Hi, I'd like us to build a powered hip exoskeleton for gait labs: worn on the trunk, it swings both thighs while people walk on a treadmill, climb a step or sit down. Each one is fitted to one lab's harness and subjects. We'd sell about 20 a year. Parts and labour have to stay under €15,000 each, and I can't fund much up front. We have a general machine shop with welding, printing, paint and assembly, and the usual foundries, moulders, sheet-metal firms, forges, gear cutters and board houses nearby.

Each hip needs 40 N m, 60 at peak, at up to 360 degrees/s, and at least 95 degrees forward and 15 back from plumb. It must not be able to go far past its range if the control fails. Count on 10 kg of leg at each thigh. It runs on a 48 V battery, 890 W with both hips flat out, and one charge should give ten minutes of that. Full-power trials last up to 4 minutes. Otherwise it's walking at about 12 N m rms. Nothing that people touch over 45 °C, room at 25.

Keep it under 25 kg, and narrow enough for treadmill handrails 950 mm apart. It has to take hips up to 330 mm across and padded thighs up to 160, with the hip joint's height adjustable by 35 mm or more. Nothing lower than 460 mm below the hip joint, so the knee stays free. The harness is 50 mm webbing. Labs want torque measured at the joint, not guessed from motor current. The thighs have to stay put while someone is strapped in with the power off. Wearer and helper must each be able to stop it, with power gone in half a second, whatever the software is doing.

# The design

I start with the leg. Ten kilos at the middle of a cuff 293 mm below the hip needs 10 × 9.81 × 0.293 = 29 N m with the thigh level, so the 40 N m rating lifts it and leaves something for assistance. The 60 N m peak, on both sides at once, sizes the frame. The control failing at full speed sizes the stops.

**Where two drums fit beside a pelvis**

I could put the motors on the back and pull the thighs by Bowden cables. On a pulley of 60 mm radius, 60 N m is 1,000 N of cable pull, and half a turn of bends at a friction of 0.1 eats 27 per cent of it. The motors go to the hips.

A direct drive is out too. My geared motor gives 0.6 N m from a 42 mm bore and a 40 mm stack, 55 cm³. At the same gap shear, 40 N m takes 67 times that, 3.7 litres of rotor in each hip, which is nearly as much as the whole actuator I end up with.

So each hip is a drum 152 mm across and 213 long, with motor and gear in line. The drums stand 370 mm apart, and 370 + 2 × 213 = 796 mm, so the handrails leave no need for a belt stage to fold motor and gear side by side. The fixed strut holds the outboard end and the thigh link leaves at the inboard end, so the link can't meet the strut.

The frame is flat plate: a back plate, two bent waist plates and two struts. In steel the waist plates alone would weigh 6.3 kg against 2.2 kg in aluminium, so the frame is aluminium. Slots in band and back plate take the webbing.

**Setting the hip height without losing the range**

Each strut is 192 mm between centres and swings on the waist plate's wing from 36 to 54 degrees above the horizontal, which moves the hip axis 42 mm in height. I draw the left at 50 and the right at 36. In use they are set alike, so that the axes line up. Four M6 bolts at 8 kN on a friction shim hold 4 × 8,000 × 0.5 × 0.024 = 384 N m, against about 100 from peak torque and weight.

The stops turn with the strut, so the link must be turned back by the same angle. Its eight screws sit in arc slots and clamp it to the output hub through another shim, good for 8 × 5,000 × 0.5 × 0.032 = 640 N m.

A fixed cup round the link would need a slot of 130 degrees of travel, 57 of link width and 18 of setting, over half its rim, and the slot's ends would shear fingers. Instead the last part of the drum is a cap that turns with the link.

**Torque, heat and the gear**

A bought size 20 strain wave gear at 100:1 is rated at 40 N m, with 82 repeated. At 70 per cent efficiency the motor's 0.6 N m gives 42 at the hip and its peak 0.9 gives 63; 6,000 rpm gives 360 degrees/s. The gear's crossed-roller bearing is the hip bearing. Two 6001 bearings carry the rotor.

At full power a motor takes 48 × 9.2 = 442 W and the hip delivers 251, so 190 W stays inside. About 6 kg of metal at 0.6 kJ/kg K warms by 16 K in five minutes. From cold that covers a trial, so I drew smooth closed cups without a fan. The drive cuts its current back from 41 °C at the case.

A bought torque sensor at some €1,500 a hip would take a fifth of the budget. Instead, motor and gear hang in an 8 mm bulkhead on four milled spokes. At 60 N m each carries 60 / (4 × 0.062) = 240 N, and two have strain gauges. Sockets, stop posts and lock stand outside the spokes, and the motor's leads are slack, so they don't disturb the reading.

**Runaway, parking and stopping**

The hub has two arms that meet polyurethane buffers on two posts, both at once, 0.4 degrees beyond 110 forward and 20 back. The rotor and what turns with it hold about 20 J at full speed. The wave generator sits on a tolerance ring that slips at 1.2 N m, so the rotor's run-on can put no more than 120 N m through the gear. I still estimate up to 530 N m at the buffers, about 4.7 kN on each post. On a cantilever post that would bend the bulkhead, so the posts' tips also stand in the inner cup's end wall.

For strapping in, a brake that closes when power fails is the obvious choice, but it would lock a leg in mid-stride. I use a hand-set bolt that drops into a six-notch disc on the motor shaft, within 0.6 degrees of hip. A Hall switch lets the drive run only with the bolt right out, and a catch keeps the levers upright.

Two latching buttons in series drop the drives' enable line without software: a pendant at the left hip that comes out to either hand, and one on the box for the helper.

**Making twenty**

A casting die at perhaps €20,000 over 40 outer cups is €500 a cup in the first year, so cups, bulkhead and cap are turned from bar and finished on the mill. Plates, links and rails are laser-cut, and the waist plates are bent once. The cuffs are rolled to 178 mm inside. Back plate, struts, links and hubs are 7075, most other metal parts 6061. Box, deck and pendant cradle are printed in PA12, since a mould for 20 boxes would cost more than the boxes. Motor, gear, the output's encoder and the battery are bought; the rotor's encoder is a small board of our own.

The box on the back holds the 48 V, 4.2 Ah pack, a main board and a drive board for each hip. One motor cable and one sensor cable run to each actuator, with a loop for the strut's setting. Both encoders are on the fixed side, so no cable crosses the powered joint.

The drive is built on its bulkhead and run on the bench, clear of the stops. Then come cups, lock, link and cap, and the actuator is clamped to the wing. Link, buffers and read head can be changed without opening the gear.

**Check against the brief**

- 40 N m: the drive gives 42 if the gear reaches the 70 per cent I assume. That is to be tested on the bench; under 67 it needs a stronger motor. But the band's bolt holes see an estimated 160 MPa, above the alloy's endurance limit. Life at full torque is finite; to be tested. The stiffer band that the overrun calls for must also halve this stress. The back plate's slot corners see about 250 × 40 / 60 = 167, over the 160 or so that 7075 endures, so the stiffer back plate must lower that too.
- 60 N m peak: missed in the band. The drive gives 63 at the same assumed efficiency. Across the back plate's upper row of holes 136 × 8 mm of metal is left, and 120 N m puts 83 MPa there. With the weight added, I estimate up to 250 in the corners of the lowest slots with both thighs level. 6061 would yield there at 240, so the back plate is 7075, with about 460 yield. But the band's bolt holes go up to 160 × 60 / 40 = 240 MPa, which is just their yield. Half of that, with the stiffer band, is 120.
- 360 degrees/s: met at 48 V and 6,000 rpm; to be tested on a nearly empty battery.
- Range: 110 and 20 at every strut setting, for 95 and 15. Forward that is met. Backward, the frame's 6 degrees of twist at 60 N m leave 14: missed at peak, so the stiffer band must keep the twist under 5.
- Power: met, 2 × 442 W plus about 6 for the electronics. Charge: a nominal 202 Wh gives 13 minutes; to be tested at that current.
- Trials, 12 N m rms and 45 °C: to be tested. I estimate 15 N m rms without a time limit. But 12 leaves the case (12/15)² × 16 = 10 K warm, and a trial's 13 K more passes the cutback: missed after a long walk. A fan must at least double each drum's cooling. The walk then leaves 5 K, and the trial adds 13 less about 3 shed meanwhile, which ends only a degree under the cutback; to be tested from warm. The box, with the drives inside and the brake resistor on its lid, isn't shown to stay under 45 °C; its heat must be worked out before release.
- Mass: I budget 19.4 kg, but the pieces as drawn add up to about 22. As drawn that is under 25 either way, but the 3 kg left must cover fans, a stiffer band and a stiffer back plate; to be weighed.
- Width: met, 827 mm of the 950 with the pendant, 875 with the band a step wider.
- Hips 370 mm (330 asked), padded thighs 178 less 3 for screw heads (160), cuff end 418 (460 at most), height setting 42 (35): met.
- Torque at the joint: measured; accuracy to be tested.
- Stop: I expect 0.25 s; to be tested.
- Overrun: missed in the frame. By estimate the hub goes about 4 degrees into the buffers. In a full-speed crash the strut's clamp, good for 384 N m, may also slip within its setting slots; to be tested. At 530 it would, taking the stops up to 18 degrees along. A pin must lock strut to wing at each setting, and band and back plate must be stiffened to match. 530 N m would put 3 × 530,000 / (150 × 6²) = 294 MPa of shear in the band, which yields at about 140, and 6 × 530,000 / (136 × 8²) = 365 across the back plate's upper holes, with more than even 7075 stands in the slots' corners. All three sizes are to be worked out.
- Thighs held with the power off: met. A leg's 29 N m is 0.3 N m at the rotor, under the 1.2 slip.
- 50 mm webbing: met at band, back plate and side brackets. Each bracket has one 54 mm slot, since two of 43 mm would take only narrower straps.
- Cost: not costed. This stays open: parts and labour must be priced against the €15,000 before release, with the changes above.

The flat band is soft. Over its free 305 mm it twists nearly 4 degrees at 60 N m, and about 6 with the rest of the frame. The torque reading doesn't suffer, but the measured hip angle does; the error that the stiffer band leaves is to be measured. There is no sideways hinge at the hip, and without power the leg has to turn the gear against its friction. After a full-speed run into the stops the gear must be inspected, and the hub must never be run into them with the inner cup off.

**Hips stronger than their frame**

The model below doesn't have the fans, the strut pins, the stiffer band or the stiffer back plate yet. Pins, band and back plate hold up its release: nobody is strapped in before they are made and tested. The box's heat and the cost must also be worked out before release, and fans must be in before delivery.

design.py (build123d, millimetres) builds the pieces and their assembly, and ends with product, the parts list, where each made piece names the folder of its shop programs. Its other words: bodies: what moves as one, the first standing still; joins: how the copies of a body hold; joints: a tree, each at 0 in the pose drawn; stops: copies that meet at the end of a range; couples: gears, screws, belts and cables; followers: pushed along until they touch; springs: their two ends; cables: drawn only; order: each copy with the way it comes from, and how far; show: about six seconds of the product at work; stands: false if it is held, hung or bolted down; mounted: what a wall, door or bench holds; yearly: how many are made in a year; spec: the ratings, loads, sizes and flows of such a product; drives: what moves each axis; tools: tool points with their payload; unit: two parts of one bought reducer or screw. Part 1 of 3:

FILE: design.py
"""Powered hip exoskeleton: a torso module, two actuators on hand-set struts, and two thigh supports.

The wearer faces -y, so the left hip is at +x. Both sides share every piece but the cuff and the outer cup.
Each actuator is a nine-phase motor and a 100:1 strain wave reducer on a bulkhead between two cups; the bulkhead's spokes measure its torque.
The thigh link is clamped between the output hub and the hip cap, which turns with it, so nothing fixed stands in the link's way.
"""

import math

from build123d import *


# ---------------------------------------------------------------- general
PLATE, SHEET = 6, 4  # frame plates and links; rails and cuffs
GRID = 24
EDGE_R = 1.5  # corners of cut plates
LEAD = 0.5  # lead-in chamfer
FIT = 0.05  # comes off spigots and running shafts
CLEAR = {3: 3.4, 4: 4.5, 5: 5.5, 6: 6.6, 8: 9}  # clearance holes
PITCH = {3: 0.5, 4: 0.7, 5: 0.8, 6: 1, 8: 1.25}
DOWEL_PLAY = 0.1  # in the piece that slips over a dowel
TAP_RUN = 3  # pitches drilled beyond a blind thread
LEFT, RIGHT = SIDES = (1, -1)

# ---------------------------------------------------------------- torso module: x from the middle, y from the band's face, z from its centre line
BAND_H, BAND_GAP = 150, 6
WING_X, WING_L, WING_R = 380, 104, 18
BAND_COLUMNS = [BAND_GAP / 2 + GRID * k for k in range(1, 8)]
BAND_ROWS = [GRID * k for k in range(-2, 3)]
WING_COLUMNS = [-GRID * k for k in range(1, 5)]
WING_ROWS = [GRID * (k + 0.5) for k in range(-3, 3)]
BAND_SLOT, BAND_SLOT_X, BAND_SLOT_Z = (80, 5), (75, 181.5, 288), 66

BRACKET_X, BRACKET_L, BRACKET_H, BRACKET_T = 196, 108, 107, 7
BRACKET_R, BRACKET_TOE = 27, 1  # the flare ends in a land instead of a feather edge
BRACKET_SLOT, BRACKET_SLOT_Y = (54, 5), -99  # for 50 mm webbing
BRACKET_SCREW_X, BRACKET_SCREW_Z, BRACKET_THREAD = -5, BAND_ROWS[::2], 12  # in the grid's rows, so that the bracket can be moved inward

SPACER_D, SPACER_L = 14, 12  # room for the belt behind the band
BACK_Y = PLATE + SPACER_L
BACK_T, BACK_CORNER = 8, 3  # in 7075, since both hips' peak torque and the weight put up to 250 MPa in the lowest slots' corners
PANEL_W, PANEL_Z = 321, (81, 273)
TONGUE_W, TONGUE_Z = 182, -95
BACK_SLOT, BACK_SLOT_X, BACK_SLOT_Z = (74, 10), 93, [95 + 53 * k for k in range(4)]
SIDE_SLOT_X = 147
TONGUE_ROW = 3 * GRID
TONGUE_WINDOW, TONGUE_WINDOW_AT, TONGUE_WINDOW_R = (56, 48), (43, -11), 12  # for lightness, behind each waist plate
BAND_THREADS = [(side * x, z) for side in SIDES for x in BAND_COLUMNS[:3] for z in BAND_ROWS[::4]]  # the middle ones serve with the band set a step wider
BAND_BOLTS = [(x, z) for x, z in BAND_THREADS if abs(x) != BAND_COLUMNS[1]]
BOX_BOLTS = [(side * 3 * GRID, z) for side in SIDES for z in (-TONGUE_ROW, TONGUE_ROW)]
CLIP_X, CLIP_Z, CLIP, CLIP_PITCH, CLIP_HOLE, CLIP_THROAT = 270, -12, (16, 34, 11), 10, 8.2, 4.5

# ---------------------------------------------------------------- stop pendant, at the left hip: x rearward from the strut's pivot, y up, z out from the wing
PENDANT_AT, PENDANT_D, PENDANT_L, PENDANT_COLLAR = (58, 44, 22), 28, 74, (32, 8)
CRADLE_T, CRADLE_H, CRADLE_WALL, CRADLE_PLAY, CRADLE_GAP, CRADLE_EDGE = 5, 20, 4, 0.6, 10, 10
CRADLE_BOLTS = [(y - WING_COLUMNS[1], WING_ROWS[-1] - WING_ROWS[2]) for y in WING_COLUMNS[:2]]

# ---------------------------------------------------------------- links and thigh supports: x from the hip axis along the link
LINK_L, LINK_W, LINK_RING = 192, 72, 24
PIVOT_Y, PIVOT_Z, PIVOT_D, PIVOT_FLOOR = WING_COLUMNS[1], WING_ROWS[2], 30, 2
STRUT_MID, STRUT_SWING = 45, 9  # round holes would meet the wing's grid at 45 degrees only, so the four under the washers are short arcs
SHIM_D, SHIM_T = 60, 0.2  # between bare faces, four bolts at 8 kN on this friction shim hold 380 N m; the hip's peak torque and the weight put 103 on the clamp
STRUT_SET = {LEFT: 50, RIGHT: 36}  # degrees above the horizontal; at equal settings the two hip axes are one line
STRUT_HEAD_R, STRUT_BLEND = 40, 20
RAIL_X, RAIL_CHAMFER = (113, 418), 14
RAIL_ROWS = [120 + GRID / 2 * k for k in range(14)]
CUFF_R, CUFF_H, CUFF_WAIST, CUFF_SCOOP = 89, 250, 124, 28  # the scoops begin CUFF_SCOOP degrees from each side
CUFF_MID, CUFF_Y = RAIL_X[1] - CUFF_H / 2, 6
CUFF_OUTER_LEG, CUFF_INNER_LEG = 18, 44
CUFF_TAB_H, CUFF_TAB_ANGLE = 7, 17
CUFF_ROWS = RAIL_ROWS[4:]
CUFF_HOLE_ANGLE = math.degrees(math.asin((GRID - CUFF_Y) / CUFF_R))
STRAP_SLOT, STRAP_SLOT_OFF, STRAP_SLOT_EDGE = (60, 3), 67, 5
BAND_Z = RAIL_X[1] + LINK_L * math.sin(math.radians(STRUT_SET[LEFT])) - PIVOT_Z

# ---------------------------------------------------------------- actuator: z outboard from the flange's middle, x along the strut
CUP_R, CUP_WALL, OUTER_L, INNER_L = 76, 3, 124, 89
OUTER_END, INNER_END, CAP_END = 6, 2, 3
BORE_R = CUP_R - CUP_WALL
FLANGE_R, FLANGE_T, FLANGE_RING, FLANGE_BOLTS = 91, 3, 85, 12
RIM = 1  # half the bulkhead's rim, which lies between the cups' flanges
FLANGE_Z = RIM + FLANGE_T
END_RING = 32
OUTER_OPENING, INNER_OPENING = (42, 38), (53, 22)  # off centre, across
SLOT_W, OUTER_SLOT, INNER_SLOT = 8, 88, 139  # the slots reach so many degrees to each side
SLOT_END_R, SLOT_PATH_R = 25, 82  # the outer one's ends have a disc cutter's curve
SLOT_END_ANGLE = math.degrees(math.acos((CUP_R**2 + SLOT_PATH_R**2 - SLOT_END_R**2) / (2 * CUP_R * SLOT_PATH_R)))
STRUT_Z = OUTER_L - OUTER_END - PLATE
THIGH_Z = -67
OUTER_SLOT_Z, INNER_SLOT_Z = STRUT_Z + PLATE - SLOT_W, THIGH_Z + (PLATE - SLOT_W) / 2
INNER_CUP_L, CAP_L = -INNER_SLOT_Z - SLOT_W, INNER_L + THIGH_Z
CAP_SEAM, HUB_SEAM = 0.8, 1  # running gaps between the inner cup's end wall and the cap's tongue, and round the hub

WEB = 4  # half the bulkhead's web
REGISTER_H, FRONT_BOSS_R, SPIGOT_PLAY = 2, 24, 0.2
BEARING_BORE, BEARING_D, BEARING_W, BEARING_RACE = 12, 28, 8, 17.1  # 6001
FRONT_BEARING_Z, REAR_BEARING_Z, SHOULDER_D = 7, 90.5, 24
FRONT_BOSS_Z = FRONT_BEARING_Z + BEARING_W
SEAL_BORE, SEAL_D, SEAL_W, SLEEVE_L = 16, 26, 5, 13
RETAINER_T, RETAINER_RING, RETAINER_THREAD = 3, 19, 7
WINDOW_RING, WINDOW_W, WINDOW_ARC = 65, 7, 20  # passes the sensors' leads with their plug
SPOKE_ANGLE, SPOKE_GAP, SPOKE_ROOT, SPOKE_TIP = 45, 4, (49.5, 10), (66, 5)  # the gap's middle line: radius, and degrees from the spoke
GAUGE, GAUGE_RING = (8, 6, 0.5), 62  # 60 N m is 240 N on each spoke, and 110 microstrain under the gauges
POST_RING, POST_ANGLE, POST_D, POST_L, POST_THREAD = 60, 90, 18, INNER_CUP_L - WEB, 16
POST_PILOT_D, POST_PILOT_H, POST_SEAT = 12, 1.5, 2
POST_TIP_D, POST_TIP_L, POST_HOLE = 10, 15, 10.5  # the tip stands in the inner cup's end wall, so that a post is held at both ends
BUFFER_D, BUFFER_L = 22, 12  # the hub meets both buffers at once, and crushes them 4 mm, or 4 degrees, at most
BUFFER_Z = -WEB - POST_L + POST_TIP_L - BUFFER_L
DOWEL, FLANGE_DOWEL_ANGLE, BARREL_DOWEL_H = (3, 6), 15, 4  # the barrel's dowel stands out on both sides, and clocks the reducer too
FLANGE_DOWEL_DEPTH = DOWEL[1] / 2 - RIM + DOWEL_PLAY

RATIO = 100  # strain wave unit, size 20: rated 40 N m, 82 N m repeated peak, 6500 rpm
REDUCER_R, REDUCER_FLANGE, REDUCER_BODY_R, REDUCER_L = 46.5, 16, 36, 39
REDUCER_PILOT, REDUCER_PILOT_H, REDUCER_RING, REDUCER_ANGLE = 56, 3, 41, 30
REDUCER_SINK_D, REDUCER_SINK_Z = 10, 1
SPLINE_D, OUTPUT_D, OUTPUT_T, OUTPUT_RING, OUTPUT_PILOT, OUTPUT_THREAD = 52, 54, 11, 16, 14, 9
WAVE_L, WAVE_W, WAVE_HUB = 18, 8, 22
WAVE_Z = FRONT_BEARING_Z - SLEEVE_L - WAVE_L
SLIP_D, SLIP_L, SLIP_PLAY = 10.5, 10, 0.1  # the wave generator slips at 1.2 N m, so that the rotor's run-on can't put more than 120 N m through the gear
O_RING_BORE, O_RING_CORD, O_RING_GROOVE = 62, 1.5, (2.1, 1.15)

HUB_Z = THIGH_Z + PLATE + SHIM_T
HUB_T, HUB_DISC_R, HUB_ARM_T, HUB_W, HUB_R, HUB_BLEND = -WEB - REDUCER_L - HUB_Z, 39, 9, 28, 63, 11
HUB_NOSE_D, HUB_NOSE_L, HUB_PILOT_H = 50, 9, 3
HUB_SINK_D, HUB_SINK, HUB_SCREW_ANGLE = 44, 9, 22.5
CAP_SINK_D, CAP_SINK = 9.5, 5.5  # the link's eight screws lie under the cap's face; at 5 kN on a friction shim they hold 640 N m
FLEXION, EXTENSION = 110, 20  # from plumb; the hub touches the buffers 0.4 degrees beyond each
HUB_ANGLE = POST_ANGLE + 90 + (FLEXION - EXTENSION) / 2  # from the strut, with the thigh plumb: after the strut is set, the lock holds the hub here, and the link is clamped plumb in its arc slots
CODE_RING, READ_GAP = (OUTPUT_D, 60, 5), 0.7
HUB_DISC_T = HUB_T - CODE_RING[2]

STATOR_D, STATOR_BORE, STACK, STACK_Z, AIR_GAP = 86, 42, 40, 42, 0.4  # slim, so that all that turns with the rotor is 1.0 kg m2 at the hip
STATOR_SLOTS, STATOR_SLOT_R, STATOR_SLOT_W = 36, (22.5, 36), (2, 4.3)  # their skew of one pitch is left out
STATOR_MOUTH = 1.4  # each slot opens to the bore, and the coils are laid in there
WINDING_R, WINDING_H = (23, 39), 10  # 24 turns a slot
POLES, BARRIERS, FERRITE = 4, (11.5, 16), (8, 2.4)
ROTOR_BRIDGE = 0.6  # over the barriers' ends: thin, so that it saturates
BARREL_R, BARREL_STEP_R, BARREL_COLLAR_L, SHIELD_Z = 46, 42, 17, 97
FOOT_R, FOOT_T, FOOT_THREAD = 37, 12, 8  # six screws draw reducer, bulkhead and this foot together in one line, inside the spokes
LEAD_NOTCH_W, LEAD_NOTCH_ANGLE, LEAD_Z, GROMMET_BORE, GROMMET_WALL = 10, 116, STACK_Z + STACK + WINDING_H / 2, 7, 1
SHIELD_T, SHIELD_R, SHIELD_BOSS_R, SHIELD_HOLE, WAVE_SPRING_H = 5, 49, 19, 14, 1
SHIELD_RING, SHIELD_THREAD = 46, 8
VENT_RING, VENT_W, VENT_ARC = 33, 9, 58
SHAFT_D, COLLAR_D, COLLAR_L, SHAFT_THREAD, SHAFT_TIP_D, SHAFT_END_Z, SHAFT_TAP = 16, 22, 4.5, 15, 10, 104, 10
RELIEF_D, RELIEF_W = 13.4, 2
END_PLATE_R, END_PLATE_T = 20, 3
NUT_Z, NUT_D, NUT_T = STACK_Z + STACK + END_PLATE_T, 25, 5  # KM2
ROTOR_KEY, DISC_KEY = (5, 25, 3), (5, 12, 3)  # DIN 6885 A: width, length, depth in the shaft

MAGNET_D, MAGNET_H, MAGNET_SEAT = 6, 2.5, 2
BOARD_T, ENCODER_R, ENCODER_RING, ENCODER_SPACER = 1.6, 28, 24, 5
ENCODER_Z = SHIELD_Z + SHIELD_T + ENCODER_SPACER
STANDOFF_RING, STANDOFF_ANGLE, STANDOFF_L, STANDOFF_FLATS, STANDOFF_THREAD = 62, 26, 35, 5.5, 7
CARRIER_W, CARRIER_T = 10, SHEET
CARRIER_Z = -WEB - STANDOFF_L - CARRIER_T
READ_HEAD, READ_SCREWS, READ_LEAD_R = (26, 20, 4), [(44, k * 6) for k in (1, -1)], 53
THERMISTOR, THERMISTOR_RING, THERMISTOR_ANGLE = (4, 6, 2), 56, -12

PORT_ANGLE, PORT_R, PORT_Z = -70, 65, {"Signal": 33, "Phase": 69}  # the actuator's two sockets face rearward, through a window in the outer cup
PORT_MID, PORT_WINDOW, PORT_CORNER = sum(PORT_Z.values()) / 2, (71, 18), 3
PORT_BRACKET, PORT_SCREWS, PORT_FEET, PORT_FOOT_THREAD = (2 * (PORT_MID - WEB), 22), 82, [(67.5, k * 7) for k in (1, -1)], 7
SUB_FLANGE, SUB_SHELL, SUB_BODY, SUB_CUPS, SUB_PITCH = (30.8, 12.5, 0.8), (16.3, 7.9, 6), (19, 10.6, 4.2), (14, 6, 8), 25  # D-sub, shell E, IEC 60807-3
SUB_HOOD, SUB_HOOD_L, SUB_THREAD, SUB_CORNER = (33, 16, 15), 45, 9, 2

# ---------------------------------------------------------------- parking lock, in the actuator's frame
LOCK_Z, LOCK_W, LOCK_END_Z, LOCK_THREAD = 27, 24, 47, 9
FIN_T, FIN_PITCH, FIN_X = 4, 11, (96, 124)
FIN_PIN, FIN_PIN_X = (8, 2 * FIN_PITCH + FIN_T), 118
CAM_X, CAM_D, CAM_FLAT, CAM_W = 100, 12, 1.5, 17.4  # the round lifts the bolt's hook and a flat lets it drop
CAM_PLAY, CAM_STUB_D, CAM_STUB_FLAT, CAM_THREAD = 0.2, 10, 3.5, 6
CAM_HALF = FIN_PITCH + FIN_T / 2 + CAM_PLAY
LEVER_L, LEVER_W, LEVER_T, LEVER_PLAY = 30, 16, 3, 0.2
LOCK_TOP_X = CAM_X - LEVER_W / 2 - CAM_PLAY
HANDLE_D, HANDLE_L, HANDLE_THREAD = 10, 22, 9
CATCH_D, CATCH_BITE, CATCH_PULL, CATCH_HOLE, CATCH_LUG = 3, 3, 3.3, 3.2, 8  # the outboard handle is the knob of an index plunger, which keeps the levers upright
PLUNGER_THREAD, PLUNGER_PITCH, PLUNGER_FLATS, PLUNGER_L, PLUNGER_ROD, KNOB_BORE = 6, 0.75, 6, 9, 6, 7.3
BOLT_D, BOLT_HEAD_D, BOLT_HEAD, BOLT_POCKET_D, BOLT_GAP, HOOK_PLAY = 6, 16.8, (-10, 9), 17, 2, 0.4  # the head's ends are measured from the cam's axis
BOLT_DROP = CAM_D / 2 - CAM_FLAT
BUSH_D, BUSH_L, BUSH_FLANGE_D, BUSH_FLANGE_T = 12, 6, 19, 3
DISC_R, DISC_T, DISC_HUB_R, NOTCHES, NOTCH_W, NOTCH_R, NOTCH_CORNER = 20, 3, 13, 6, 7, 16, 2.2
DISC_Z = LOCK_Z - DISC_T / 2
DISC_L = STACK_Z - END_PLATE_T - DISC_Z
BOLT_L = CAM_X - DISC_R - BOLT_GAP
RING_MAGNET, RING_MAGNET_X, E_CLIP, E_CLIP_GROOVE = (6.1, 10, 3), 56, (5, 11, 0.7), 0.8  # DIN 6799
HALL_D, HALL_L, HALL_COLLAR = 5, 24, (7, 1)
HALL_X = RING_MAGNET_X + RING_MAGNET[2] / 2 - BOLT_GAP / 2  # it faces the magnet's south end only while the bolt is right out; on the disc's rim or in a notch it faces the north end, and is off
SPRING_D, SPRING_WIRE, SPRING_COILS, SPRING_FREE = 8.5, 0.7, 5, 21  # 10 N with the bolt out and 6 N with it in
SPRING_X = RING_MAGNET_X + RING_MAGNET[2]
SPRING_L = CUP_R - BUSH_L - SPRING_X
KEY_Z = {DISC_KEY: DISC_Z + DISC_L / 2, ROTOR_KEY: STACK_Z + STACK / 2}

# ---------------------------------------------------------------- electronics box: z rearward from the tongue, y up
BOX_W, BOX_H, BOX_D, BOX_WALL, BOX_R, LID_T = TONGUE_W, 174, 109, 2.5, 4, 3
BOX_Z = TONGUE_Z + BOX_H / 2
MOUNT_BOSS, SCREW_BOSS_D, PILOT_D, PILOT_L = (15, 12), 8, 2.3, 10
LID_SCREWS, LID_BOSS_D = [(a * 85, b * 81) for a in (1, -1) for b in (1, -1)], 11
DECK_SCREWS, DECK_Z, DECK_T, DECK_NOTCH = [(a * 84, y) for a in (1, -1) for y in (66, -14, -66)], 52, 3, 10
DECK_BAY, DECK_BAY_Y = (28, 47), 35.5  # lets the deck pass what stands in the left wall
DECK_SLOT, DECK_SLOT_Y, PRINT_PLAY = (90, 12), 6, 0.4
FENCE, FENCE_H, FENCE_PLAY = (120, 32), 8, 1.5  # four low walls with open corners
VENT, VENT_PITCH, VENTS, LID_VENT_Y = (30, 3), 8, 13, 30
BATTERY, BATTERY_Y, BATTERY_TAB, PAD = (156, 75, 50), -42, (25, 30, 1), (120, 30, 6)  # 21700 cells in rows of seven and six, under their protection board
RESISTOR, RESISTOR_AT, RESISTOR_FOOT, RESISTOR_PITCH = (50, 21, 13), (14, 62), (68, 2), 60
DRIVE_BOARD, DRIVE_X, DRIVE_Z, BOARD_HOLE, BOARD_MARGIN = (70, 150), 36.5, 16, 3.2, 4
MAIN_BOARD, MAIN_AT, MAIN_BOSS_H = (120, 64), (14, 45), 6
PHASE_SOCKETS = (-45, 0, 45)  # along the drive board's outer edge
DRIVE_SOCKETS = {"power": (-23, 60), "bus": (-25, 36), "encoder": (-25, -46)}
MAIN_SOCKETS = {"battery": (44, -17), "power": {LEFT: (-32, -17), RIGHT: (-10, -17)}, "bus": {LEFT: (-42, 0), RIGHT: (-21, 0)}, "panel": (-53, 2), "brake": (23, -25)}
BOX_PORTS = {"Signal": (-39, 45.5), "Phase": (10, 40)}  # in both side walls
STOP_AT, STOP_D, STOP_L = (48, 80), 16, 28  # 16 mm panel hole
SWITCH_AT, SWITCH_BODY, SWITCH_L = (22, 80), (19, 12.7, 11), 17.1
JACK_AT, PENDANT_SOCKET_AT, JACK_D, JACK_L, M8_NOSE, M8_PLUG_L = (37, 101), (19, 101), 8, 13, 8, 34  # 8 mm panel holes
XT30, XT60, XH_8 = (10.2, 5.2, 10.2, 5), (15.6, 8.2, 16, 7), (22.4, 5.75, 7, 4)  # sockets: width, thickness, length, and how far the plug goes in
VH_2, VH_3 = ((3.96 * ways, 8.5, 10.9, 5.5) for ways in (2, 3))
GH_4, GH_6, GH_10 = ((1.25 * ways + 3.25, 4.25, 4.05, 2.5) for ways in (4, 6, 10))
SHROUD, ENCODER_SOCKET_R, MOTOR_PIN_X = 0.7, 25.9, 24
XH_PITCH, VH_PITCH, XT30_PITCH, XT60_PITCH, VH_PIN, XT30_PIN, XT60_PIN = 2.5, 3.96, 5, 7.2, 1.7, 1.8, 4.5
MOTOR_CABLE, SENSOR_CABLE, PENDANT_CABLE, ENCODER_CABLE, BUS_CABLE = 8, 6, 5, 3, 3
WINDING_LEAD, PHASE_LEAD, SENSOR_LEAD, POWER_WIRE, BRAKE_WIRE, SIGNAL_WIRE = 4.5, 3, 3.5, 3.4, 1.8, 1.5

BOTTOM, TOP = (Align.CENTER, Align.CENTER, Align.MIN), (Align.CENTER, Align.CENTER, Align.MAX)


def polar(r, angle):
    return r * math.cos(math.radians(angle)), r * math.sin(math.radians(angle))


def ring(r, count, start=0):
    return [polar(r, start + 360 * k / count) for k in range(count)]


def board_holes(size):
    return [(a * (size[0] / 2 - BOARD_MARGIN), b * (size[1] / 2 - BOARD_MARGIN)) for a in (1, -1) for b in (1, -1)]


def chamfered(corners):
    """The points of a closed outline whose corners are (r, z), or (r, z, chamfer)."""
    points = []
    for before, (r, z, *cut), after in zip(corners[-1:] + corners, corners, corners[1:] + corners[:1]):
        for other in (before, after) if cut else ():
            share = cut[0] / math.dist((r, z), other[:2])
            points.append((r + (other[0] - r) * share, z + (other[1] - z) * share))
        points += [] if cut else [(r, z)]
    return points


def section(corners):
    """The half section of a turned piece, to be revolved about z."""
    with BuildSketch(Plane.XZ) as half:
        Polygon(*chamfered(corners), align=None)
    return half.sketch


def arc_slots(r, width, middles, arc, z=0):
    """Round-ended slots on a circle of radius r, each over that many degrees."""
    with BuildSketch(Plane.XY.offset(z)) as slots:
        for middle in middles:
            SlotArc(Edge.make_three_point_arc(*(polar(r, middle + k * arc / 2) for k in (-1, 0, 1))), width)
    return slots.sketch


def setting_slots(r, d, middles):
    """Arc slots in which screws of diameter d meet the ends at the ends of the strut's swing."""
    return arc_slots(r, CLEAR[d], middles, 2 * STRUT_SWING - math.degrees((CLEAR[d] - d) / r))


def tapped(d, depth):
    """A blind thread with its deeper tap drill, at the current locations."""
    Cylinder(d / 2, depth, align=TOP, mode=Mode.SUBTRACT)
    Cylinder((d - PITCH[d]) / 2, depth + TAP_RUN * PITCH[d], align=TOP, mode=Mode.SUBTRACT)


def outward(r, angle, z):
    """A place round the z axis, with its own z pointing away from that axis and its x along it."""
    return Rot(0, 0, angle) * Location((r, 0, z), (0, 90, 0))


def sub_opening():
    """The panel opening of a D-sub socket and its two posts."""
    with BuildSketch(mode=Mode.PRIVATE) as opening:
        RectangleRounded(SUB_BODY[0] + PRINT_PLAY, SUB_BODY[1] + PRINT_PLAY, SUB_CORNER + PRINT_PLAY / 2)
        with GridLocations(SUB_PITCH, 0, 2, 1):
            Circle(CLEAR[3] / 2)
    return opening.sketch


def keyway_top(key, shaft):
    """How far from the axis a hub's keyway ends."""
    return shaft / 2 - key[2] + key[0] + 0.3


# ================================================================ torso module
def make_back_plate():
    with BuildPart() as plate:
        with BuildSketch() as outline:
            with Locations((0, PANEL_Z[0])):
                Rectangle(PANEL_W, PANEL_Z[1] - PANEL_Z[0], align=(Align.CENTER, Align.MIN))
                Rectangle(TONGUE_W, PANEL_Z[0] - TONGUE_Z, align=(Align.CENTER, Align.MAX))
            fillet(outline.vertices(), BACK_CORNER)
            with Locations([(side * BACK_SLOT_X, z) for side in SIDES for z in BACK_SLOT_Z]):
                RectangleRounded(*BACK_SLOT, BACK_CORNER, mode=Mode.SUBTRACT)
            with Locations([(side * SIDE_SLOT_X, sum(PANEL_Z) / 2) for side in SIDES]):
                RectangleRounded(*BACK_SLOT, BACK_CORNER, rotation=90, mode=Mode.SUBTRACT)
            with Locations([(side * TONGUE_WINDOW_AT[0], TONGUE_WINDOW_AT[1]) for side in SIDES]):
                RectangleRounded(*TONGUE_WINDOW, TONGUE_WINDOW_R, mode=Mode.SUBTRACT)
        extrude(amount=BACK_T)
        with GridLocations(GRID, 2 * TONGUE_ROW, 7, 2):
            Hole(CLEAR[6] / 2)
        with Locations(BAND_THREADS):
            Hole(6 / 2)
    return plate.part


def make_waist_plate():
    with BuildPart() as plate:
        with BuildSketch() as bent:
            Polygon((BAND_GAP / 2, 0), (WING_X, 0), (WING_X, -WING_L), (WING_X + PLATE, -WING_L), (WING_X + PLATE, PLATE), (BAND_GAP / 2, PLATE), align=None)
            fillet(bent.vertices().sort_by_distance((WING_X, 0))[0], WING_R)
            fillet(bent.vertices().sort_by_distance((WING_X + PLATE, PLATE))[0], WING_R + PLATE)
        extrude(amount=BAND_H / 2, both=True)
        with BuildSketch(Plane.XZ):
            with Locations([(x, z) for x in BAND_COLUMNS for z in BAND_ROWS]):
                Circle(CLEAR[6] / 2)
            with Locations([(BRACKET_X + BRACKET_SCREW_X, z) for z in BRACKET_SCREW_Z]):
                Circle(CLEAR[5] / 2)
            with Locations([(x, k * BAND_SLOT_Z) for x in BAND_SLOT_X for k in (1, -1)]):
                RectangleRounded(*BAND_SLOT, EDGE_R)
        extrude(amount=-PLATE, mode=Mode.SUBTRACT)
        with BuildSketch(Plane.YZ.offset(WING_X)):
            with Locations([(y, z) for y in WING_COLUMNS for z in WING_ROWS]):
                Circle(CLEAR[6] / 2)
        extrude(amount=PLATE, mode=Mode.SUBTRACT)
    return plate.part


def make_side_bracket():
    """The origin lies where its outer face meets the waist plate."""
    with BuildPart() as bracket:
        with BuildSketch():
            Rectangle(BRACKET_T, BRACKET_L, align=Align.MAX)
            Rectangle(BRACKET_T + BRACKET_R, BRACKET_TOE + BRACKET_R, align=Align.MAX)
            with Locations((-BRACKET_T - BRACKET_R, -BRACKET_TOE - BRACKET_R)):
                Circle(BRACKET_R, mode=Mode.SUBTRACT)
        extrude(amount=BRACKET_H / 2, both=True)
        with BuildSketch(Plane.YZ):
            with Locations((BRACKET_SLOT_Y, 0)):
                SlotOverall(*BRACKET_SLOT, rotation=90)
        extrude(amount=-BRACKET_T, mode=Mode.SUBTRACT)
        with Locations([Location((BAND_COLUMNS[-1] - BRACKET_X, 0, z), (-90, 0, 0)) for z in BAND_ROWS]):
            Hole(CLEAR[6] / 2)
        with Locations([Location((BRACKET_SCREW_X, 0, z), (-90, 0, 0)) for z in BRACKET_SCREW_Z]):
            tapped(5, BRACKET_THREAD)
    return bracket.part


def make_pendant_cradle():  # the pendant hangs in it by its collar, and its lead leaves through the gap
    (x, y, z), (back, row), (front, _), ring_r = PENDANT_AT, *CRADLE_BOLTS, PENDANT_D / 2 + CRADLE_WALL
    with BuildPart() as cradle:
        with BuildSketch() as arm:
            Polygon((front - CRADLE_EDGE, row + CRADLE_EDGE), (front - CRADLE_EDGE, row - CRADLE_EDGE), (back, row - CRADLE_EDGE), (x - ring_r, y - CRADLE_H),
                    (x + CRADLE_EDGE, y - CRADLE_H), (x + CRADLE_EDGE, y), (x - ring_r, row + CRADLE_EDGE), align=None)
            fillet(arm.vertices().filter_by(lambda corner: corner.Y > y), CRADLE_T)
            with Locations(CRADLE_BOLTS):
                Circle(CLEAR[6] / 2, mode=Mode.SUBTRACT)
        extrude(amount=CRADLE_T)
        with BuildSketch(Plane.XZ.offset(-y)), Locations((x, z)):
            Circle(ring_r)
            Rectangle(2 * CRADLE_EDGE, z, align=(Align.CENTER, Align.MAX))
            Circle((PENDANT_D + CRADLE_PLAY) / 2, mode=Mode.SUBTRACT)
            Rectangle(ring_r, CRADLE_GAP, align=(Align.MIN, Align.CENTER), mode=Mode.SUBTRACT)
        extrude(amount=CRADLE_H)
    return cradle.part


# ================================================================ links and thigh supports
def link_outline():
    """Strut and thigh link: a round-ended bar with a larger head at the hip."""
    with BuildSketch() as outline:
        with Locations((LINK_L / 2, 0)):
            SlotCenterToCenter(LINK_L, LINK_W)
        Circle(STRUT_HEAD_R)
        fillet(outline.vertices().filter_by_position(Axis.X, 1, STRUT_HEAD_R), STRUT_BLEND)
    return outline.sketch


def make_strut():
    with BuildPart() as strut:
        extrude(link_outline(), amount=PLATE)
        with Locations(ring(END_RING, 8)[1:]):
            Hole(5 / 2)
        with Locations((LINK_L, 0)):
            Hole(PIVOT_D / 2)
            with PolarLocations(LINK_RING, 4):
                Hole(CLEAR[6] / 2)
        extrude(setting_slots(LINK_RING, 6, range(STRUT_MID, 360, 90)).moved(Pos(LINK_L, 0)), amount=PLATE, mode=Mode.SUBTRACT)
    return strut.part


PIVOT_BUSH = [(CLEAR[6] / 2, 0), ((PIVOT_D - FIT) / 2, 0), ((PIVOT_D - FIT) / 2, PLATE, LEAD), (PIVOT_D / 2 - PIVOT_FLOOR, PLATE), (PIVOT_D / 2 - PIVOT_FLOOR, PIVOT_FLOOR), (CLEAR[6] / 2, PIVOT_FLOOR)]


def make_pivot_bush():
    with BuildPart() as bush:
        revolve(section(PIVOT_BUSH), Axis.Z)
    return bush.part


def make_friction_shim(outside=SHIM_D, pilot=PIVOT_D, bolts=(LINK_RING, 4), d=6):
    with BuildPart() as shim:
        Cylinder(outside / 2, SHIM_T, align=BOTTOM)
        Hole((pilot + 1) / 2)
        with PolarLocations(*bolts):
            Hole(CLEAR[d] / 2)
    return shim.part


def make_link_shim():
    return make_friction_shim(2 * HUB_DISC_R, HUB_NOSE_D, (END_RING, 8), 5)


def make_thigh_link():
    """The hub lies on its top face."""
    with BuildPart() as link:
        extrude(link_outline(), amount=PLATE)
        Hole(HUB_NOSE_D / 2)
        chamfer(link.edges(Select.LAST).filter_by(GeomType.CIRCLE).sort_by(Axis.Z)[-1], LEAD)
        extrude(setting_slots(END_RING, 5, range(0, 360, 45)), amount=PLATE, mode=Mode.SUBTRACT)
        with Locations((LINK_L, 0)), PolarLocations(LINK_RING, 8):
            Hole(6 / 2)
    return link.part


def make_thigh_rail():
    """Its front edge is at -y."""
    with BuildPart() as rail:
        with BuildSketch() as outline:
            with Locations((RAIL_X[0], 0)):
                Rectangle(RAIL_X[1] - RAIL_X[0], LINK_W, align=(Align.MIN, Align.CENTER))
            chamfer(outline.vertices().sort_by_distance((RAIL_X[1], -LINK_W / 2))[0], RAIL_CHAMFER)
            fillet(outline.vertices(), EDGE_R)
            with Locations([(CUFF_MID + k * STRAP_SLOT_OFF, STRAP_SLOT_EDGE - LINK_W / 2) for k in (1, -1)]):
                SlotOverall(*STRAP_SLOT, mode=Mode.SUBTRACT)
        extrude(amount=SHEET / 2, both=True)
        with Locations([(x, k * GRID) for x in RAIL_ROWS for k in (-1, 0, 1)]):
            Hole(CLEAR[6] / 2)
    return rail.part


CUFF_NEUTRAL = CUFF_R + SHEET / 2
SCOOP_HALF, SCOOP_DEPTH = polar(CUFF_R, CUFF_SCOOP)[0], (CUFF_H - CUFF_WAIST) / 2
SCOOP_R = (SCOOP_HALF**2 + SCOOP_DEPTH**2) / (2 * SCOOP_DEPTH)  # a plain arc, seen from the front


def scoop_height(angle):
    """The cuff's edge above its middle, at that angle round from its side."""
    return CUFF_WAIST / 2 + SCOOP_R - math.sqrt(SCOOP_R**2 - polar(CUFF_R, angle)[0] ** 2)


def make_cuff(side):
    """A rolled U about z that opens to the front; the left one has its rail at +x."""
    with BuildPart() as cuff:
        with BuildSketch() as bent:
            Circle(CUFF_R + SHEET)
            Circle(CUFF_R, mode=Mode.SUBTRACT)
            split(bisect_by=Plane.XZ, keep=Keep.BOTTOM)
            with Locations((CUFF_NEUTRAL, 0)):
                Rectangle(SHEET, CUFF_OUTER_LEG, align=(Align.CENTER, Align.MAX))
            with Locations((-CUFF_NEUTRAL, 0)):
                Rectangle(SHEET, CUFF_INNER_LEG, align=(Align.CENTER, Align.MAX))
        extrude(amount=CUFF_H / 2, both=True)
        chamfer(cuff.edges().filter_by(Axis.X).group_by(Axis.Y)[0], RAIL_CHAMFER)
        with BuildSketch(Plane.XY.offset(CUFF_H / 2)):
            add(bent.sketch)
            Polygon((0, 0), polar(2 * CUFF_R, -45), polar(2 * CUFF_R, CUFF_TAB_ANGLE), align=None, mode=Mode.INTERSECT)
        extrude(amount=CUFF_TAB_H)
        for way in (1, -1):
            for angle in (90 + (90.5 - CUFF_SCOOP) * math.sin(math.radians(k)) for k in range(-90, 91, 10)):
                with BuildSketch(Plane.XZ.rotated((0, 0, angle))), Locations((CUFF_NEUTRAL, way * (scoop_height(angle) + CUFF_H / 4))):
                    Rectangle(2 * SHEET, CUFF_H / 2)
            loft(mode=Mode.SUBTRACT)
        with BuildSketch(Plane.YZ.offset(-CUFF_NEUTRAL)):
            with Locations([(STRAP_SLOT_EDGE + STRAP_SLOT[1] / 2 - CUFF_INNER_LEG, k * STRAP_SLOT_OFF) for k in (1, -1)]):
                SlotOverall(*STRAP_SLOT, rotation=90)
        extrude(amount=SHEET, both=True, mode=Mode.SUBTRACT)
        for column in (Pos(0, -CUFF_Y), Rot(0, 0, CUFF_HOLE_ANGLE)):
            with Locations([column * Location((CUFF_NEUTRAL, 0, CUFF_MID - x), (0, 90, 0)) for x in CUFF_ROWS]):
                Cylinder(CLEAR[6] / 2, 2 * SHEET, mode=Mode.SUBTRACT)
        if side == RIGHT:
            mirror(about=Plane.YZ, mode=Mode.REPLACE)
    return cuff.part


def make_left_cuff():
    return make_cuff(LEFT)


def make_right_cuff():
    return make_cuff(RIGHT)


# ================================================================ actuator housing
def cup_corners(length, end, hole_r=0):
    """A flanged cup with its mouth down."""
    return [(hole_r, length), (hole_r, length - end), (BORE_R, length - end), (BORE_R, RIM, LEAD), (FLANGE_R, RIM), (FLANGE_R, FLANGE_Z, LEAD), (CUP_R, FLANGE_Z), (CUP_R, length, LEAD)]


FLANGE_DOWELS = [polar(FLANGE_RING, k * FLANGE_DOWEL_ANGLE) for k in (1, -1)]
PORT_SCREW_Z = [PORT_MID + k * PORT_SCREWS / 2 for k in (-1, 1)]


def dowel_holes():
    with Locations([(x, y, RIM) for x, y in FLANGE_DOWELS]):
        Cylinder((DOWEL[0] + DOWEL_PLAY) / 2, FLANGE_DOWEL_DEPTH, align=BOTTOM, mode=Mode.SUBTRACT)


def make_outer_cup(side=LEFT):
    with BuildPart() as cup:
        revolve(section(cup_corners(OUTER_L, OUTER_END)), Axis.Z)
        extrude(arc_slots(SLOT_PATH_R, 2 * SLOT_END_R, [0], 2 * (OUTER_SLOT - SLOT_END_ANGLE), OUTER_SLOT_Z), amount=SLOT_W, mode=Mode.SUBTRACT)
        with PolarLocations(FLANGE_RING, FLANGE_BOLTS):
            Hole(CLEAR[5] / 2)
        dowel_holes()
        with Locations(ring(END_RING, 8)[1:]):
            Hole(CLEAR[5] / 2)
        with Locations((OUTER_OPENING[0], 0)):
            Hole(OUTER_OPENING[1] / 2)
        with Locations(outward(CUP_R, 0, LOCK_Z)):  # the lock's bush
            Hole(BUSH_D / 2, 2 * CUP_WALL)
        with BuildSketch(Plane(outward(CUP_R, PORT_ANGLE, PORT_MID))):  # the plugs' window
            RectangleRounded(*PORT_WINDOW, PORT_CORNER)
        extrude(amount=-2 * CUP_WALL, mode=Mode.SUBTRACT)
        with Locations([outward(CUP_R, PORT_ANGLE, z) for z in PORT_SCREW_Z]):
            Hole(CLEAR[4] / 2, 2 * CUP_WALL)
        if side == RIGHT:
            mirror(about=Plane.XZ, mode=Mode.REPLACE)
    return cup.part


def make_right_outer_cup():
    return make_outer_cup(RIGHT)


def make_inner_cup():  # its end wall closes round the hub, holds the stop posts' tips, and keeps fingers and cloth from the stops
    with BuildPart() as cup:
        revolve(section(cup_corners(INNER_CUP_L, INNER_END, HUB_DISC_R + HUB_SEAM)), Axis.Z)
        with PolarLocations(FLANGE_RING, FLANGE_BOLTS):
            Hole(CLEAR[5] / 2)
        dowel_holes()
        with PolarLocations(POST_RING, 2, POST_ANGLE):
            Hole(POST_HOLE / 2)
    return cup.part


CAP_FLOOR, CAP_RIM_Z, CAP_TONGUE_Z = CAP_L - CAP_END, THIGH_Z - INNER_SLOT_Z, THIGH_Z + INNER_CUP_L + CAP_SEAM
HIP_CAP = [(0, CAP_L), (0, CAP_FLOOR), (HUB_NOSE_D / 2, CAP_FLOOR), (HUB_NOSE_D / 2, 0, LEAD), (BORE_R, 0), (BORE_R, CAP_TONGUE_Z), (CUP_R, CAP_TONGUE_Z), (CUP_R, CAP_L, LEAD)]


def make_hip_cap():
    """Its boss clamps the link at z = 0. The link's slot lies between its rim and the inner cup, and ends at a tongue of the rim, which turns with the link."""
    with BuildPart() as cap:
        revolve(section(HIP_CAP), Axis.Z)
        revolve(section(tube_corners(2 * HUB_DISC_R, 2 * BORE_R, CAP_FLOOR)), Axis.Z, mode=Mode.SUBTRACT)
        slot = section(tube_corners(2 * BORE_R - CUP_WALL, 2 * CUP_R + CUP_WALL, SLOT_W, CAP_RIM_Z - SLOT_W))
        revolve(slot.rotate(Axis.Z, -INNER_SLOT), Axis.Z, 2 * INNER_SLOT, mode=Mode.SUBTRACT)
        with Locations((0, 0, CAP_L)), PolarLocations(END_RING, 8):
            CounterBoreHole(CLEAR[5] / 2, CAP_SINK_D / 2, CAP_SINK)
        with Locations((INNER_OPENING[0], 0)):
            Hole(INNER_OPENING[1] / 2)
    return cap.part


SPIGOT_R, REGISTER_R, REGISTER_Z = BORE_R - SPIGOT_PLAY / 2, FOOT_R - FIT / 2, WEB + REGISTER_H
BULKHEAD = [(SHOULDER_D / 2, FRONT_BEARING_Z), (SHOULDER_D / 2, SEAL_W), (SEAL_D / 2, SEAL_W), (SEAL_D / 2, 0, LEAD), (REDUCER_PILOT / 2, 0), (REDUCER_PILOT / 2, -WEB, LEAD),
            (SPIGOT_R, -WEB, LEAD), (SPIGOT_R, -RIM), (FLANGE_R, -RIM), (FLANGE_R, RIM), (SPIGOT_R, RIM), (SPIGOT_R, WEB, LEAD), (REGISTER_R, WEB), (REGISTER_R, REGISTER_Z, LEAD),
            (FRONT_BOSS_R, REGISTER_Z), (FRONT_BOSS_R, FRONT_BOSS_Z, LEAD), (BEARING_D / 2, FRONT_BOSS_Z, LEAD), (BEARING_D / 2, FRONT_BEARING_Z)]
BARREL_DOWEL, BARREL_SCREWS = polar(REDUCER_RING, SPOKE_ANGLE), ring(REDUCER_RING, 6)
STANDOFFS = [polar(STANDOFF_RING, k * STANDOFF_ANGLE) for k in (1, -1)]
PORT_FOOT_HOLES = [tuple(Vector(foot).rotate(Axis.Z, side * PORT_ANGLE))[:2] for side in SIDES for foot in PORT_FEET]  # a pair for each hip


def spoke_line():
    """The middle of the gap between two spokes: inward beside one, round the motor's seat, and outward beside the next."""
    start, left, right, end = (polar(r, k * (SPOKE_ANGLE - off)) for k, ends in ((-1, (SPOKE_TIP, SPOKE_ROOT)), (1, (SPOKE_ROOT, SPOKE_TIP))) for r, off in ends)
    with BuildLine() as line:
        Line(start, left)
        RadiusArc(left, right, -SPOKE_ROOT[0])
        Line(right, end)
    return line.wire()

def make_bulkhead():  # motor and reducer hang on four spokes, and stop posts, sockets and sensors stand outside them
    with BuildPart() as bulkhead:
        revolve(section(BULKHEAD), Axis.Z)
        with BuildSketch(mode=Mode.PRIVATE) as gap:
            with BuildLine():
                add(spoke_line())
                offset(amount=SPOKE_GAP / 2)
            make_face()
        with BuildSketch(), PolarLocations(0, 4):
            add(gap.sketch)
        extrude(amount=WEB, both=True, mode=Mode.SUBTRACT)
        extrude(arc_slots(WINDOW_RING, WINDOW_W, [0], WINDOW_ARC), amount=WEB, both=True, mode=Mode.SUBTRACT)
        with PolarLocations(FLANGE_RING, FLANGE_BOLTS):
            Hole(CLEAR[5] / 2)
        with Locations(*FLANGE_DOWELS, BARREL_DOWEL):
            Hole(DOWEL[0] / 2)
        for places, d in ((BARREL_SCREWS, CLEAR[4]), (PORT_FOOT_HOLES, CLEAR[3]), (STANDOFFS, 3), ([(HALL_X, 0)], HALL_D + 2 * FIT)):
            with Locations(places):
                Hole(d / 2)
        with Locations((0, 0, REGISTER_Z)), PolarLocations(REDUCER_RING, 6, REDUCER_ANGLE):
            CounterBoreHole(CLEAR[5] / 2, REDUCER_SINK_D / 2, REGISTER_Z - REDUCER_SINK_Z)
        with Locations((0, 0, -WEB)), PolarLocations(POST_RING, 2, POST_ANGLE):
            Hole(CLEAR[8] / 2)
            Cylinder(POST_PILOT_D / 2, POST_SEAT, align=BOTTOM, mode=Mode.SUBTRACT)
        with Locations((0, 0, FRONT_BOSS_Z)), PolarLocations(RETAINER_RING, 4):
            tapped(3, RETAINER_THREAD)
    return bulkhead.part


def make_bearing_retainer():
    with BuildPart() as retainer:
        Cylinder(FRONT_BOSS_R, RETAINER_T, align=BOTTOM)
        Hole(SHOULDER_D / 2)
        with PolarLocations(RETAINER_RING, 4):
            Hole(CLEAR[3] / 2)
    return retainer.part


def make_socket_bracket():  # stands on the bulkhead's outer ring while the cup goes over the wired drive, and is then screwed to the cup, so a pull on the cables passes by the spokes
    with BuildPart() as bracket:
        with BuildSketch(Plane.XY.offset(WEB)):
            with Locations((PORT_R - BOX_WALL, 0)):
                Rectangle(BORE_R, PORT_BRACKET[1], align=(Align.MIN, Align.CENTER))
            Circle(BORE_R, mode=Mode.INTERSECT)
        extrude(amount=PORT_BRACKET[0])
        with BuildSketch(Plane(outward(PORT_R, 0, PORT_MID))):
            RectangleRounded(*PORT_WINDOW, PORT_CORNER)
        extrude(amount=BORE_R - PORT_R, mode=Mode.SUBTRACT)
        with BuildSketch(*(outward(PORT_R, 0, z) for z in PORT_Z.values())):
            add(sub_opening())
        extrude(amount=-BOX_WALL, mode=Mode.SUBTRACT)
        with Locations([outward(BORE_R, 0, z) for z in PORT_SCREW_Z]):
            Hole(4 / 2)
        with Locations([Location((x, y, WEB), (180, 0, 0)) for x, y in PORT_FEET]):
            tapped(3, PORT_FOOT_THREAD)
    return bracket.part


# ================================================================ motor
STACK_END = STACK_Z + STACK
MOTOR_BARREL = [(FOOT_R, WEB, LEAD), (BARREL_R, WEB, LEAD), (BARREL_R, SHIELD_Z - BARREL_COLLAR_L), (SHIELD_R, SHIELD_Z - BARREL_COLLAR_L), (SHIELD_R, SHIELD_Z, LEAD), (STATOR_D / 2, SHIELD_Z, LEAD),
                (STATOR_D / 2, STACK_Z), (BARREL_STEP_R, STACK_Z), (BARREL_STEP_R, WEB + FOOT_T), (FOOT_R, WEB + FOOT_T)]


def make_motor_barrel():  # the stator goes in from the rear, and its leads ride down an open notch; there is one for each hip
    with BuildPart() as barrel:
        revolve(section(MOTOR_BARREL), Axis.Z)
        with Locations([Location((*polar(BARREL_R, side * LEAD_NOTCH_ANGLE), STACK_END), side * LEAD_NOTCH_ANGLE) for side in SIDES]):
            Box(2 * LEAD_NOTCH_W, LEAD_NOTCH_W, SHIELD_Z - STACK_END, align=BOTTOM, mode=Mode.SUBTRACT)
        with Locations(outward(BARREL_R, 0, LOCK_Z)):
            Hole(CLEAR[6] / 2, 2 * CUP_WALL)
        with Locations([Location((x, y, WEB), (180, 0, 0)) for x, y in BARREL_SCREWS]):
            tapped(4, FOOT_THREAD)
        with Locations((*BARREL_DOWEL, WEB)):
            Cylinder((DOWEL[0] + DOWEL_PLAY) / 2, BARREL_DOWEL_H + LEAD, align=BOTTOM, mode=Mode.SUBTRACT)
        with Locations((0, 0, SHIELD_Z)), PolarLocations(SHIELD_RING, 4):
            tapped(3, SHIELD_THREAD)
    return barrel.part


SHIELD_BOSS_L = SHIELD_Z - REAR_BEARING_Z
SHIELD_FLOOR = BEARING_W + WAVE_SPRING_H - SHIELD_BOSS_L
REAR_SHIELD = [(SHIELD_HOLE / 2, SHIELD_T), (SHIELD_HOLE / 2, SHIELD_FLOOR), (BEARING_D / 2, SHIELD_FLOOR), (BEARING_D / 2, -SHIELD_BOSS_L, LEAD), (SHIELD_BOSS_R, -SHIELD_BOSS_L, LEAD),
               (SHIELD_BOSS_R, -REGISTER_H), ((STATOR_D - FIT) / 2, -REGISTER_H, LEAD), ((STATOR_D - FIT) / 2, 0), (SHIELD_R, 0), (SHIELD_R, SHIELD_T)]


def make_rear_shield():
    with BuildPart() as shield:
        revolve(section(REAR_SHIELD), Axis.Z)
        extrude(arc_slots(VENT_RING, VENT_W, range(45, 360, 90), VENT_ARC), amount=SHIELD_T, both=True, mode=Mode.SUBTRACT)
        with PolarLocations(SHIELD_RING, 4):
            Hole(CLEAR[3] / 2)
        with PolarLocations(ENCODER_RING, 4, 45):
            Hole(3 / 2)
    return shield.part


SHAFT_START_Z, SLEEVE_Z, RELIEF_Z = WAVE_Z - SLIP_PLAY, WAVE_Z + WAVE_L, NUT_Z + LEAD - RELIEF_W
MOTOR_SHAFT = [(0, SHAFT_START_Z), (SLIP_D / 2, SHAFT_START_Z, LEAD), (SLIP_D / 2, WAVE_Z + SLIP_L), ((BEARING_BORE - FIT) / 2, WAVE_Z + SLIP_L, 0.3), ((BEARING_BORE - FIT) / 2, SLEEVE_Z - LEAD),
               (BEARING_BORE / 2, SLEEVE_Z), (BEARING_BORE / 2, FRONT_BOSS_Z), (SHAFT_D / 2, FRONT_BOSS_Z), (SHAFT_D / 2, DISC_Z - COLLAR_L),
               (COLLAR_D / 2, DISC_Z - COLLAR_L, LEAD), (COLLAR_D / 2, DISC_Z, LEAD), ((SHAFT_D - FIT) / 2, DISC_Z), ((SHAFT_D - FIT) / 2, RELIEF_Z),
               (SHAFT_THREAD / 2, RELIEF_Z), (SHAFT_THREAD / 2, REAR_BEARING_Z, LEAD), (BEARING_BORE / 2, REAR_BEARING_Z), (BEARING_BORE / 2, REAR_BEARING_Z + BEARING_W + LEAD, LEAD),
               (SHAFT_TIP_D / 2, REAR_BEARING_Z + BEARING_W + LEAD), (SHAFT_TIP_D / 2, SHAFT_END_Z, LEAD), (0, SHAFT_END_Z)]


def make_motor_shaft():
    with BuildPart() as shaft:
        revolve(section(MOTOR_SHAFT), Axis.Z)
        revolve(section(tube_corners(RELIEF_D, SHAFT_D, RELIEF_W, RELIEF_Z)), Axis.Z, mode=Mode.SUBTRACT)
        for key, z in KEY_Z.items():
            with BuildSketch(Plane.YZ.offset(SHAFT_D / 2)), Locations((0, z)):
                SlotOverall(key[1], key[0], rotation=90)
            extrude(amount=-key[2], mode=Mode.SUBTRACT)
        with Locations(Location((0, 0, SHAFT_START_Z), (180, 0, 0))):
            tapped(4, SHAFT_TAP)
        with Locations((0, 0, SHAFT_END_Z)):
            Hole((MAGNET_D + 2 * FIT) / 2, MAGNET_SEAT)
    return shaft.part


def tube_corners(bore, outside, length, z=0):
    return [(bore / 2, z), (outside / 2, z), (outside / 2, z + length), (bore / 2, z + length)]


END_PLATE = [(SHAFT_D / 2, 0), (END_PLATE_R, 0), (END_PLATE_R, END_PLATE_T, LEAD), (SHAFT_D / 2, END_PLATE_T, LEAD)]


def make_rotor_end_plate():  # keeps the magnets in, and is drilled to balance the rotor
    with BuildPart() as plate:
        revolve(section(END_PLATE), Axis.Z)
    return plate.part


def stator_slots(less=0):
    (r0, r1), (w0, w1) = STATOR_SLOT_R, STATOR_SLOT_W
    with BuildSketch() as slots:
        with PolarLocations(0, STATOR_SLOTS):
            Polygon((r0 + less, less - w0 / 2), (r1 - less, less - w1 / 2), (r1 - less, w1 / 2 - less), (r0 + less, w0 / 2 - less), align=None)
    return slots.sketch


def make_stator_core():
    with BuildPart() as core:
        Cylinder((STATOR_D - FIT) / 2, STACK, align=BOTTOM)
        Hole(STATOR_BORE / 2)
        extrude(stator_slots(), amount=STACK, mode=Mode.SUBTRACT)
        with PolarLocations(STATOR_BORE / 2, STATOR_SLOTS):
            Box(2 * STATOR_SLOT_R[0] - STATOR_BORE, STATOR_MOUTH, STACK, align=BOTTOM, mode=Mode.SUBTRACT)
    return core.part


def make_stator_winding():
    with BuildPart() as winding:
        with BuildSketch(Plane.XZ), Locations([(sum(WINDING_R) / 2, z) for z in (-WINDING_H / 2, STACK + WINDING_H / 2)]):
            RectangleRounded(WINDING_R[1] - WINDING_R[0] + 2, WINDING_H, 3)
        revolve(axis=Axis.Z)
        extrude(stator_slots(0.2).moved(Pos(0, 0, -WINDING_H / 2)), amount=STACK + WINDING_H)
    return winding.part


def make_rotor_core():
    rim, (w, t) = STATOR_BORE / 2 - AIR_GAP, FERRITE
    with BuildPart() as core:
        with BuildSketch():
            for r in BARRIERS:
                with PolarLocations(r, POLES, 45):
                    Polygon((-t / 2, -w / 2 - 1), (rim - t / 2, -w / 2 - 1 - rim), (rim + t / 2, -w / 2 - rim), (t / 2, -w / 2), (t / 2, w / 2), (rim + t / 2, w / 2 + rim), (rim - t / 2, w / 2 + 1 + rim), (-t / 2, w / 2 + 1), align=None)
            Circle(rim - ROTOR_BRIDGE, mode=Mode.INTERSECT)
        barriers = extrude(amount=STACK, mode=Mode.PRIVATE)
        Cylinder(rim, STACK, align=BOTTOM)
        add(barriers, mode=Mode.SUBTRACT)
        Hole(SHAFT_D / 2)
        Box(keyway_top(ROTOR_KEY, SHAFT_D), ROTOR_KEY[0], STACK, align=(Align.MIN, Align.CENTER, Align.MIN), mode=Mode.SUBTRACT)
    return core.part


# ================================================================ reducer and output
def make_reducer_housing():  # circular spline and the crossed-roller bearing's outer ring; its mounting face is z = 0
    groove_r, (groove_w, groove_h) = (O_RING_BORE + O_RING_CORD) / 2, O_RING_GROOVE
    with BuildPart() as housing:
        revolve(section([(SPLINE_D / 2 + 0.1, REDUCER_PILOT_H), (SPLINE_D / 2 + 0.1, OUTPUT_T + 0.1 - REDUCER_L), (OUTPUT_D / 2 + FIT, OUTPUT_T + 0.1 - REDUCER_L), (OUTPUT_D / 2 + FIT, 1 - REDUCER_L),
                         (REDUCER_BODY_R, 1 - REDUCER_L, LEAD), (REDUCER_BODY_R, -REDUCER_FLANGE), (REDUCER_R, -REDUCER_FLANGE, LEAD), (REDUCER_R, 0, LEAD),
                         ((REDUCER_PILOT - FIT) / 2, 0), ((REDUCER_PILOT - FIT) / 2, REDUCER_PILOT_H, LEAD)]), Axis.Z)
        revolve(section(tube_corners(2 * groove_r - groove_w, 2 * groove_r + groove_w, -groove_h)), Axis.Z, mode=Mode.SUBTRACT)
        with PolarLocations(REDUCER_RING, 6, REDUCER_ANGLE):
            Hole(5 / 2)
        with Locations(BARREL_SCREWS):
            Hole(CLEAR[4] / 2)
        with Locations(BARREL_DOWEL):
            Hole((DOWEL[0] + DOWEL_PLAY) / 2, BARREL_DOWEL_H + LEAD)
    return housing.part


def make_reducer_output():  # flexspline and output flange; the flange's face is z = 0
    with BuildPart() as output:
        revolve(section([(OUTPUT_PILOT / 2, 0, LEAD), (OUTPUT_D / 2, 0, LEAD), (OUTPUT_D / 2, OUTPUT_T), (SPLINE_D / 2, OUTPUT_T), (SPLINE_D / 2, REDUCER_L - 1),
                         (SPLINE_D / 2 - 1, REDUCER_L - 1), (SPLINE_D / 2 - 1, OUTPUT_T), (0, OUTPUT_T), (0, HUB_PILOT_H + 1), (OUTPUT_PILOT / 2, HUB_PILOT_H + 1)]), Axis.Z)
        with PolarLocations(OUTPUT_RING, 8, HUB_SCREW_ANGLE):
            Cylinder(6 / 2, OUTPUT_THREAD, align=BOTTOM, mode=Mode.SUBTRACT)
    return output.part


def make_wave_generator():
    with BuildPart() as generator:
        Cylinder(WAVE_HUB / 2, WAVE_L, align=BOTTOM)
        with Locations((0, 0, WAVE_L)):
            Cylinder(SPLINE_D / 2 - 1.1, WAVE_W, align=TOP)
        Hole(BEARING_BORE / 2)
    return generator.part


def hub_outline():
    """A disc with two arms, which meet the buffers."""
    with BuildSketch() as outline:
        Circle(HUB_R)
        Rectangle(2 * HUB_R + 2, HUB_W, mode=Mode.INTERSECT)
        Circle(HUB_DISC_R)
        fillet(outline.vertices().filter_by_position(Axis.X, -HUB_DISC_R, HUB_DISC_R), HUB_BLEND)
    return outline.sketch


def make_output_hub():  # the link's shim lies on z = 0, and the nose centres link and cap
    with BuildPart() as hub:
        Cylinder(HUB_DISC_R, HUB_DISC_T - HUB_ARM_T, align=BOTTOM)
        extrude(hub_outline().moved(Pos(0, 0, HUB_DISC_T - HUB_ARM_T)), amount=HUB_ARM_T)
        Cylinder((CODE_RING[0] - FIT) / 2, HUB_T, align=BOTTOM)
        Cylinder((OUTPUT_PILOT - FIT) / 2, HUB_T + HUB_PILOT_H, align=BOTTOM)
        Cylinder((HUB_NOSE_D - FIT) / 2, HUB_NOSE_L, align=TOP)
        chamfer([*hub.edges().group_by(Axis.Z)[0], *hub.edges().group_by(Axis.Z)[-1]], LEAD)
        with Locations((0, 0, HUB_SINK)):
            Cylinder(HUB_SINK_D / 2, HUB_SINK + HUB_NOSE_L, align=TOP, mode=Mode.SUBTRACT)
        with PolarLocations(OUTPUT_RING, 8, HUB_SCREW_ANGLE):
            Hole(CLEAR[6] / 2)
        with PolarLocations(END_RING, 8):
            Hole(5 / 2)
    return hub.part


STOP_POST = [(0, -POST_L), (POST_TIP_D / 2, -POST_L, LEAD), (POST_TIP_D / 2, POST_TIP_L - POST_L), (POST_D / 2, POST_TIP_L - POST_L, LEAD), (POST_D / 2, 0, LEAD),
             ((POST_PILOT_D - FIT) / 2, 0), ((POST_PILOT_D - FIT) / 2, POST_PILOT_H, 0.3), (0, POST_PILOT_H)]


def make_stop_post():
    with BuildPart() as post:
        revolve(section(STOP_POST), Axis.Z)
        with Locations((0, 0, POST_PILOT_H)):
            tapped(8, POST_THREAD)
    return post.part
